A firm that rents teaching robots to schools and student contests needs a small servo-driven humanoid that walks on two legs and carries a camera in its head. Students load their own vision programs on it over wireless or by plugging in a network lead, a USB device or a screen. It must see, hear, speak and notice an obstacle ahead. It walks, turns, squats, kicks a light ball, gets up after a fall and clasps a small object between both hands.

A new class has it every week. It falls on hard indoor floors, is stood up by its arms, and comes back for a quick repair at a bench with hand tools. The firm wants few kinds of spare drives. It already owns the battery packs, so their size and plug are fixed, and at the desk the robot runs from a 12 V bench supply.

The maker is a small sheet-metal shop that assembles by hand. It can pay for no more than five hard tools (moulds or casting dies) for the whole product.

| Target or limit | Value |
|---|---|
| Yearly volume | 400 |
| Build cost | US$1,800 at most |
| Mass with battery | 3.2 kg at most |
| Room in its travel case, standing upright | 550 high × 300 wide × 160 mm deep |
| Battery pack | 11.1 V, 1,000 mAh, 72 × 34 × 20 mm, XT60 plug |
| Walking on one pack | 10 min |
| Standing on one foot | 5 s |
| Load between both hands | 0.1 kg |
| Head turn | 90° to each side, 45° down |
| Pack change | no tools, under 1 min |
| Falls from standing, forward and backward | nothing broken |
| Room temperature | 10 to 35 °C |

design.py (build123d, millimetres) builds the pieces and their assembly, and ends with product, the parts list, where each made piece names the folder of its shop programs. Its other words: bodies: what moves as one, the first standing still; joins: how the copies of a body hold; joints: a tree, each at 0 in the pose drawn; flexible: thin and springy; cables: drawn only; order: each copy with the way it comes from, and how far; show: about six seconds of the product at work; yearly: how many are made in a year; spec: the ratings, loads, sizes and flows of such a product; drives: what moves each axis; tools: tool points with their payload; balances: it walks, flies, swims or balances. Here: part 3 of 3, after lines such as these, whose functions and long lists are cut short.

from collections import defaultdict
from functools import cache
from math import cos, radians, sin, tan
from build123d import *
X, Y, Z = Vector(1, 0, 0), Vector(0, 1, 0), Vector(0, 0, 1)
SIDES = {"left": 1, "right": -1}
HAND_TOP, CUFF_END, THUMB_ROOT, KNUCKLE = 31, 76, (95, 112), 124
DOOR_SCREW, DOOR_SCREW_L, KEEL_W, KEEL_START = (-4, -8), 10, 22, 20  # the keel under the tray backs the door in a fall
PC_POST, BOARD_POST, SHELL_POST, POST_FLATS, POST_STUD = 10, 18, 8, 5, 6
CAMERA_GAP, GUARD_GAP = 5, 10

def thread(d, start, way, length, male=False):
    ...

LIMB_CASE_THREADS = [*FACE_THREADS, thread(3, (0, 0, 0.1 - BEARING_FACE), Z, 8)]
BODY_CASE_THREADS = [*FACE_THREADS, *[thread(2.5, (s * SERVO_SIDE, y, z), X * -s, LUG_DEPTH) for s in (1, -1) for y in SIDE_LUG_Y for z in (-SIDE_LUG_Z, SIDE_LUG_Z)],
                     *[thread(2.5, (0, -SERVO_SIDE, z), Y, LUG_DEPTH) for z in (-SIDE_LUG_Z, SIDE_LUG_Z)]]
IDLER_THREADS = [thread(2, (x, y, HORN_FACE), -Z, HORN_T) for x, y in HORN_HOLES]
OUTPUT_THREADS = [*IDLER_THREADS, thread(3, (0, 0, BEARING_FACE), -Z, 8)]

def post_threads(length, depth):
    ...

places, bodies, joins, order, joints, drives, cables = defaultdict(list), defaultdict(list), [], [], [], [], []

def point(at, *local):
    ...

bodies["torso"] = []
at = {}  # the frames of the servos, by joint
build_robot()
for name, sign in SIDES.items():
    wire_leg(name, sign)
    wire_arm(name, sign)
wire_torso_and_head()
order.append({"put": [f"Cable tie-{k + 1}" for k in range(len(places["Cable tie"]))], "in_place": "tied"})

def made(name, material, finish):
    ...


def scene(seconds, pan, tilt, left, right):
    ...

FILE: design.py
SHOW = [
    scene(0.7, 60, -20, dict(out=10), dict(out=10)),
    scene(0.9, -60, 15, dict(out=10), dict(out=10)),
    scene(0.6, 0, 35, dict(hip=32, knee=48, sway=7, swing=-30, out=12), dict(sway=-7, swing=30, out=12)),
    scene(0.7, 0, 40, dict(sway=-7, swing=30, out=12), dict(hip=32, knee=48, sway=7, swing=-30, out=12)),
    scene(0.6, -15, 50, dict(sway=-9, swing=-20, out=25), dict(hip=15, knee=75, toes=-15, sway=9, swing=20, out=25)),
    scene(0.3, -15, 50, dict(sway=-9, swing=15, out=25), dict(hip=45, knee=60, sway=9, swing=-10, out=25)),
    scene(0.45, -10, 30, dict(sway=-9, swing=45, out=25), dict(hip=62, knee=-25, toes=70, sway=9, swing=-35, out=25)),
    scene(0.5, 0, 0, dict(swing=40, out=30), dict(hip=35, knee=50, swing=40, out=30)),
    scene(0.8, 0, -12, dict(swing=165, out=25, elbow=35), dict(swing=165, out=25, elbow=35)),
    scene(0.9, 0, 0, dict(out=85, elbow=-70), dict(out=85, elbow=-70)),
    scene(0.7, 0, 0, {}, {}),
]

FOLDED = ["Joint bracket", "Link plate", "Thigh bracket", "Left hand", "Right hand", "Foot tray", "Foot bracket", "Front frame", "Back frame", "Neck bracket", "Camera carrier"]
BLACK = "#17171b plastic"
ANODISED = "black paint"  # black anodised
LIMB_SERVO = "bus servo with idler stub, 12 V 1.4 A, 2.5 N m, 55 rpm, 193:1 metal gears, 12-bit encoder"
BODY_SERVO = "bus servo with flat back, 12 V 1.4 A, 2.5 N m, 55 rpm, 193:1 metal gears, 12-bit encoder"

product = {
    "name": "Servo biped with camera head",
    "yearly": 400,
    "pieces": {
        **{name: {"folder": name.lower().replace(" ", "_"), "material": "aluminium 5052-H32", "finish": "aluminium"} for name in FOLDED},
        **made("Front shell", "ABS", BLACK),
        **made("Back shell", "ABS", BLACK),
        **made("Plate spacer", "aluminium A380", "black paint"),
        **made("Foot block", "ABS", BLACK),
        **made("Battery tray", "PA12", BLACK),
        **made("Nut plate", "mild steel S235", "zinc steel"),
        **made("Battery door", "PA12", BLACK),
        **made("Shoulder hub", "aluminium 6061-T6", ANODISED),
        **made("Sole pad", "rubber", "black rubber"),
        **made("Door pad", "foam", "black foam"),
        **made("Roof pad", "foam", "black foam"),
        **made("Lens guard", "acrylic", "clear"),
        **made("Camera board", "FR4", "#1f7a45 plastic"),
        **made("Controller board", "FR4", "#1f7a45 plastic"),
        "Limb servo case": {"bought": LIMB_SERVO, "finish": BLACK, "grams": 64, "threads": LIMB_CASE_THREADS},
        "Limb servo output": {"bought": LIMB_SERVO, "finish": ANODISED, "material": "aluminium 6061-T6", "grams": 8, "threads": OUTPUT_THREADS},
        "Body servo case": {"bought": BODY_SERVO, "finish": BLACK, "grams": 64, "threads": BODY_CASE_THREADS},
        "Body servo output": {"bought": BODY_SERVO, "finish": ANODISED, "material": "aluminium 6061-T6", "grams": 8, "threads": OUTPUT_THREADS},
        "Idler": {"bought": "servo idler disc 24 mm, 8 x M2", "finish": ANODISED, "material": "aluminium 6061-T6", "grams": 4, "threads": IDLER_THREADS},
        "Bearing inner ring": {"bought": "BEARING 685"},
        "Bearing outer ring": {"bought": "BEARING 685"},
        "Bus plug": {"bought": "keyed 3-pin bus plug, 2.5 pitch", "finish": BLACK, "material": "PA6", "grams": 0.4},
        "Computer": {"bought": "Pico-ITX computer 1.6 GHz, 1 GB, 4 GB flash, wireless, with heat sink, input 8 to 15 V, 6 W", "finish": "dark grey paint", "grams": 180},
        "Fan": {"bought": "fan 30 x 30 x 7, 5 V 0.5 W, 6 m3/h", "finish": BLACK, "grams": 6},
        "Battery": {"bought": "lithium-polymer pack 3S 11.1 V 1000 mAh 30C, 72 x 34 x 20 (73 x 35 x 21 at most), with protection and thermistor", "finish": "#2b4fa0 plastic", "grams": 90},
        "Ranger": {"bought": "infrared distance sensor GP2Y0A21, 5 V", "finish": "#0c0c0e plastic", "grams": 4},
        "Ranger plug": {"bought": "JST PH 3-pin plug", "finish": "white plastic", "material": "PA6", "grams": 0.3},
        "Speaker": {"bought": "speaker 20 x 26, 8 ohm 1 W", "finish": BLACK, "grams": 6},
        "Microphone": {"bought": "electret microphone module, 5 V", "finish": "#6b5646 plastic", "grams": 2},
        "Camera module": {"bought": "2-megapixel USB camera module with lens, 3.3 V", "finish": "#0c0c0e plastic", "grams": 1},
        "Rocker switch": {"bought": "SWITCH rocker"},  # rated 10 A; it carries 0.9 A
        **{name: {"bought": "XT60PW-M board socket, 30 A", "finish": "yellow plastic", "grams": 4} for name in ("Supply socket", "Battery socket")},
        "Battery plug": {"bought": "XT60 plug, 30 A", "finish": "yellow plastic", "material": "PA6", "grams": 4},
        "Limb socket": {"bought": "JST VH 3-pin side-entry socket, 10 A", "finish": "white plastic", "grams": 1},
        "Limb plug": {"bought": "JST VH 3-pin plug, 10 A", "finish": "white plastic", "material": "PA6", "grams": 1},
        "Stud": {"bought": "STUD M3x6"},
        "Standoff": {"bought": "hexagon post M3 x 10, female-female", "finish": "brass", "material": "brass C360", "threads": [thread(3, (0, 0, 0.5), Z, PC_POST - 0.5)]},
        "Board post": {"bought": "hexagon post M3 x 18, male-female", "finish": "brass", "material": "brass C360", "threads": post_threads(BOARD_POST, 8)},
        "Shell post": {"bought": "hexagon post M3 x 8, male-female", "finish": "brass", "material": "brass C360", "threads": post_threads(SHELL_POST, 5)},
        "Board spacer": {"bought": "spacer 4 x 2.2 x 5", "finish": "brass", "material": "brass C360"},
        "Guard post": {"bought": "hexagon post M2 x 10", "finish": "brass", "material": "brass C360", "threads": [thread(2, (0, 0, 0), Z, GUARD_GAP)]},
        "Edge guard": {"bought": "clip-on edge guard for 1.5 mm sheet", "finish": BLACK, "material": "PVC", "flexible": True},
        **{name: {"bought": "cable tie 2.5 x 100", "finish": BLACK, "material": "PA6", "flexible": True} for name in ("Cable tie", "Frame tie", "Shoulder tie", "Hip tie", "Foot tie", "Fork tie", "Plate tie", "Arm tie", "Camera tie")},
        "Dowel": {"bought": "ISO2338 2x6"},
        "Thumb screw": {"bought": f"knurled thumb screw DIN 653 M3 x {DOOR_SCREW_L}", "finish": "zinc steel", "material": "free-cutting steel 11SMnPb30", "threads": [thread(3, (0, 0, 0), -Z, DOOR_SCREW_L, male=True)]},
        "Insert M3": {"bought": "INSERT M3x4"},
        # The machine screws come with a dry nylon patch, which bears retightening. No liquid locker is used anywhere: it cracks ABS and acrylic.
        **{f"Screw {size}": {"bought": f"ISO4762 {size} class 10.9 with nylon patch", "finish": "zinc steel"} for size in ("M2x5", "M2x10")},
        **{f"Screw {size}": {"bought": f"ISO7045 {size} with nylon patch", "finish": "zinc steel"} for size in ("M2x6", "M2.5x6", "M2.5x10", "M2.5x12", "M3x6")},
        "Centre screw": {"bought": "ISO7045 M3x6 with nylon patch", "finish": "zinc steel"},
        **{f"Tapping screw {size}": {"bought": f"TAPPING {size}", "finish": "blackened steel"} for size in ("2.2x9.5", "2.9x9.5", "2.9x13")},
        "Nut M2": {"bought": "ISO4032 M2"},
        "Clinch nut": {"bought": "CLINCH M2.5"},
    },
    "bodies": dict(bodies),
    "joins": joins,
    "joints": joints,
    "drives": drives,
    "balances": True,
    "tools": [{"on": f"{side.capitalize()} hand-1", "at": list(point(at[side, "elbow"], 0, KNUCKLE + 14, 0)), "payload_kg": 0.05} for side in SIDES],  # no grip: half of what both hands clasp between them
    # Supply: the 3S pack (11.1 V, 30 A), or a bench supply (12 V, 15 A or more), each on a 30 A plug with its own 30 A blade fuse and ideal diode (a 2 milliohm FET).
    #   The higher one feeds, and neither can charge the other. The controller measures the supply, and warns at 3.4 V a cell.
    # Servo rail, 11.1 V: 4 A in walking, 11 A in getting up, 25.2 A with all 18 servos stalled, through a third such FET (1.3 W then), which ramps it up in 5 ms.
    #   The rocker and the controller's output lie in series in that FET's gate, so the rocker or the reset button cuts the drives. Each servo has its own driver and encoder.
    #   The ideal diodes let nothing back into the pack, so a brake clamp holds the rail at 13.3 V: it takes 47 W, ten servos braking at full speed give 42, and the
    #   computer sees 13.6 V at most. The controller leaves the rail off while the supply is over 12.9 V.
    #   Each leg: five servos, 7 A; 7 A fuse, 10 A plug, 0.75 mm2, with a 0.34 mm2 tap to each servo's 3 A plug.
    #   Each arm: 4.2 A; 5 A fuse, 10 A plug, 0.5 mm2, with a 0.34 mm2 tap each to shoulder roll and elbow; a 0.34 mm2 lead from the same plug to the shoulder pitch.
    #   The head: pan and on to tilt, 2.8 A; 3 A fuse, 3 A plugs, 0.34 mm2.
    # Switched rail, 0.9 A: a 2 A fuse, the rocker, then a diode and 470 uF against the servos' dips. With the pack at its warning it has 9.1 V in getting up, and 8.2 V at full stall.
    #   Computer, 8 to 15 V, 0.8 A at most, with a serial lead to the controller. It drives the speaker and the fan (5 V 0.1 A), which keeps its fins about 25 K over the room,
    #   and feeds the camera board and its microphone with 5 V 0.15 A through the USB lead. One plated hole of the controller grounds the frame through its column of posts.
    #   Logic, 5 V and 3.3 V 0.1 A from the controller's regulators: microcontroller, gyroscope and accelerometer, buttons, lamps, and the ranger on its own lead.
    "cables": cables,
    "order": order,
    "show": SHOW,
    "spec": {"grams": 2900, "volts": 11.1},
}
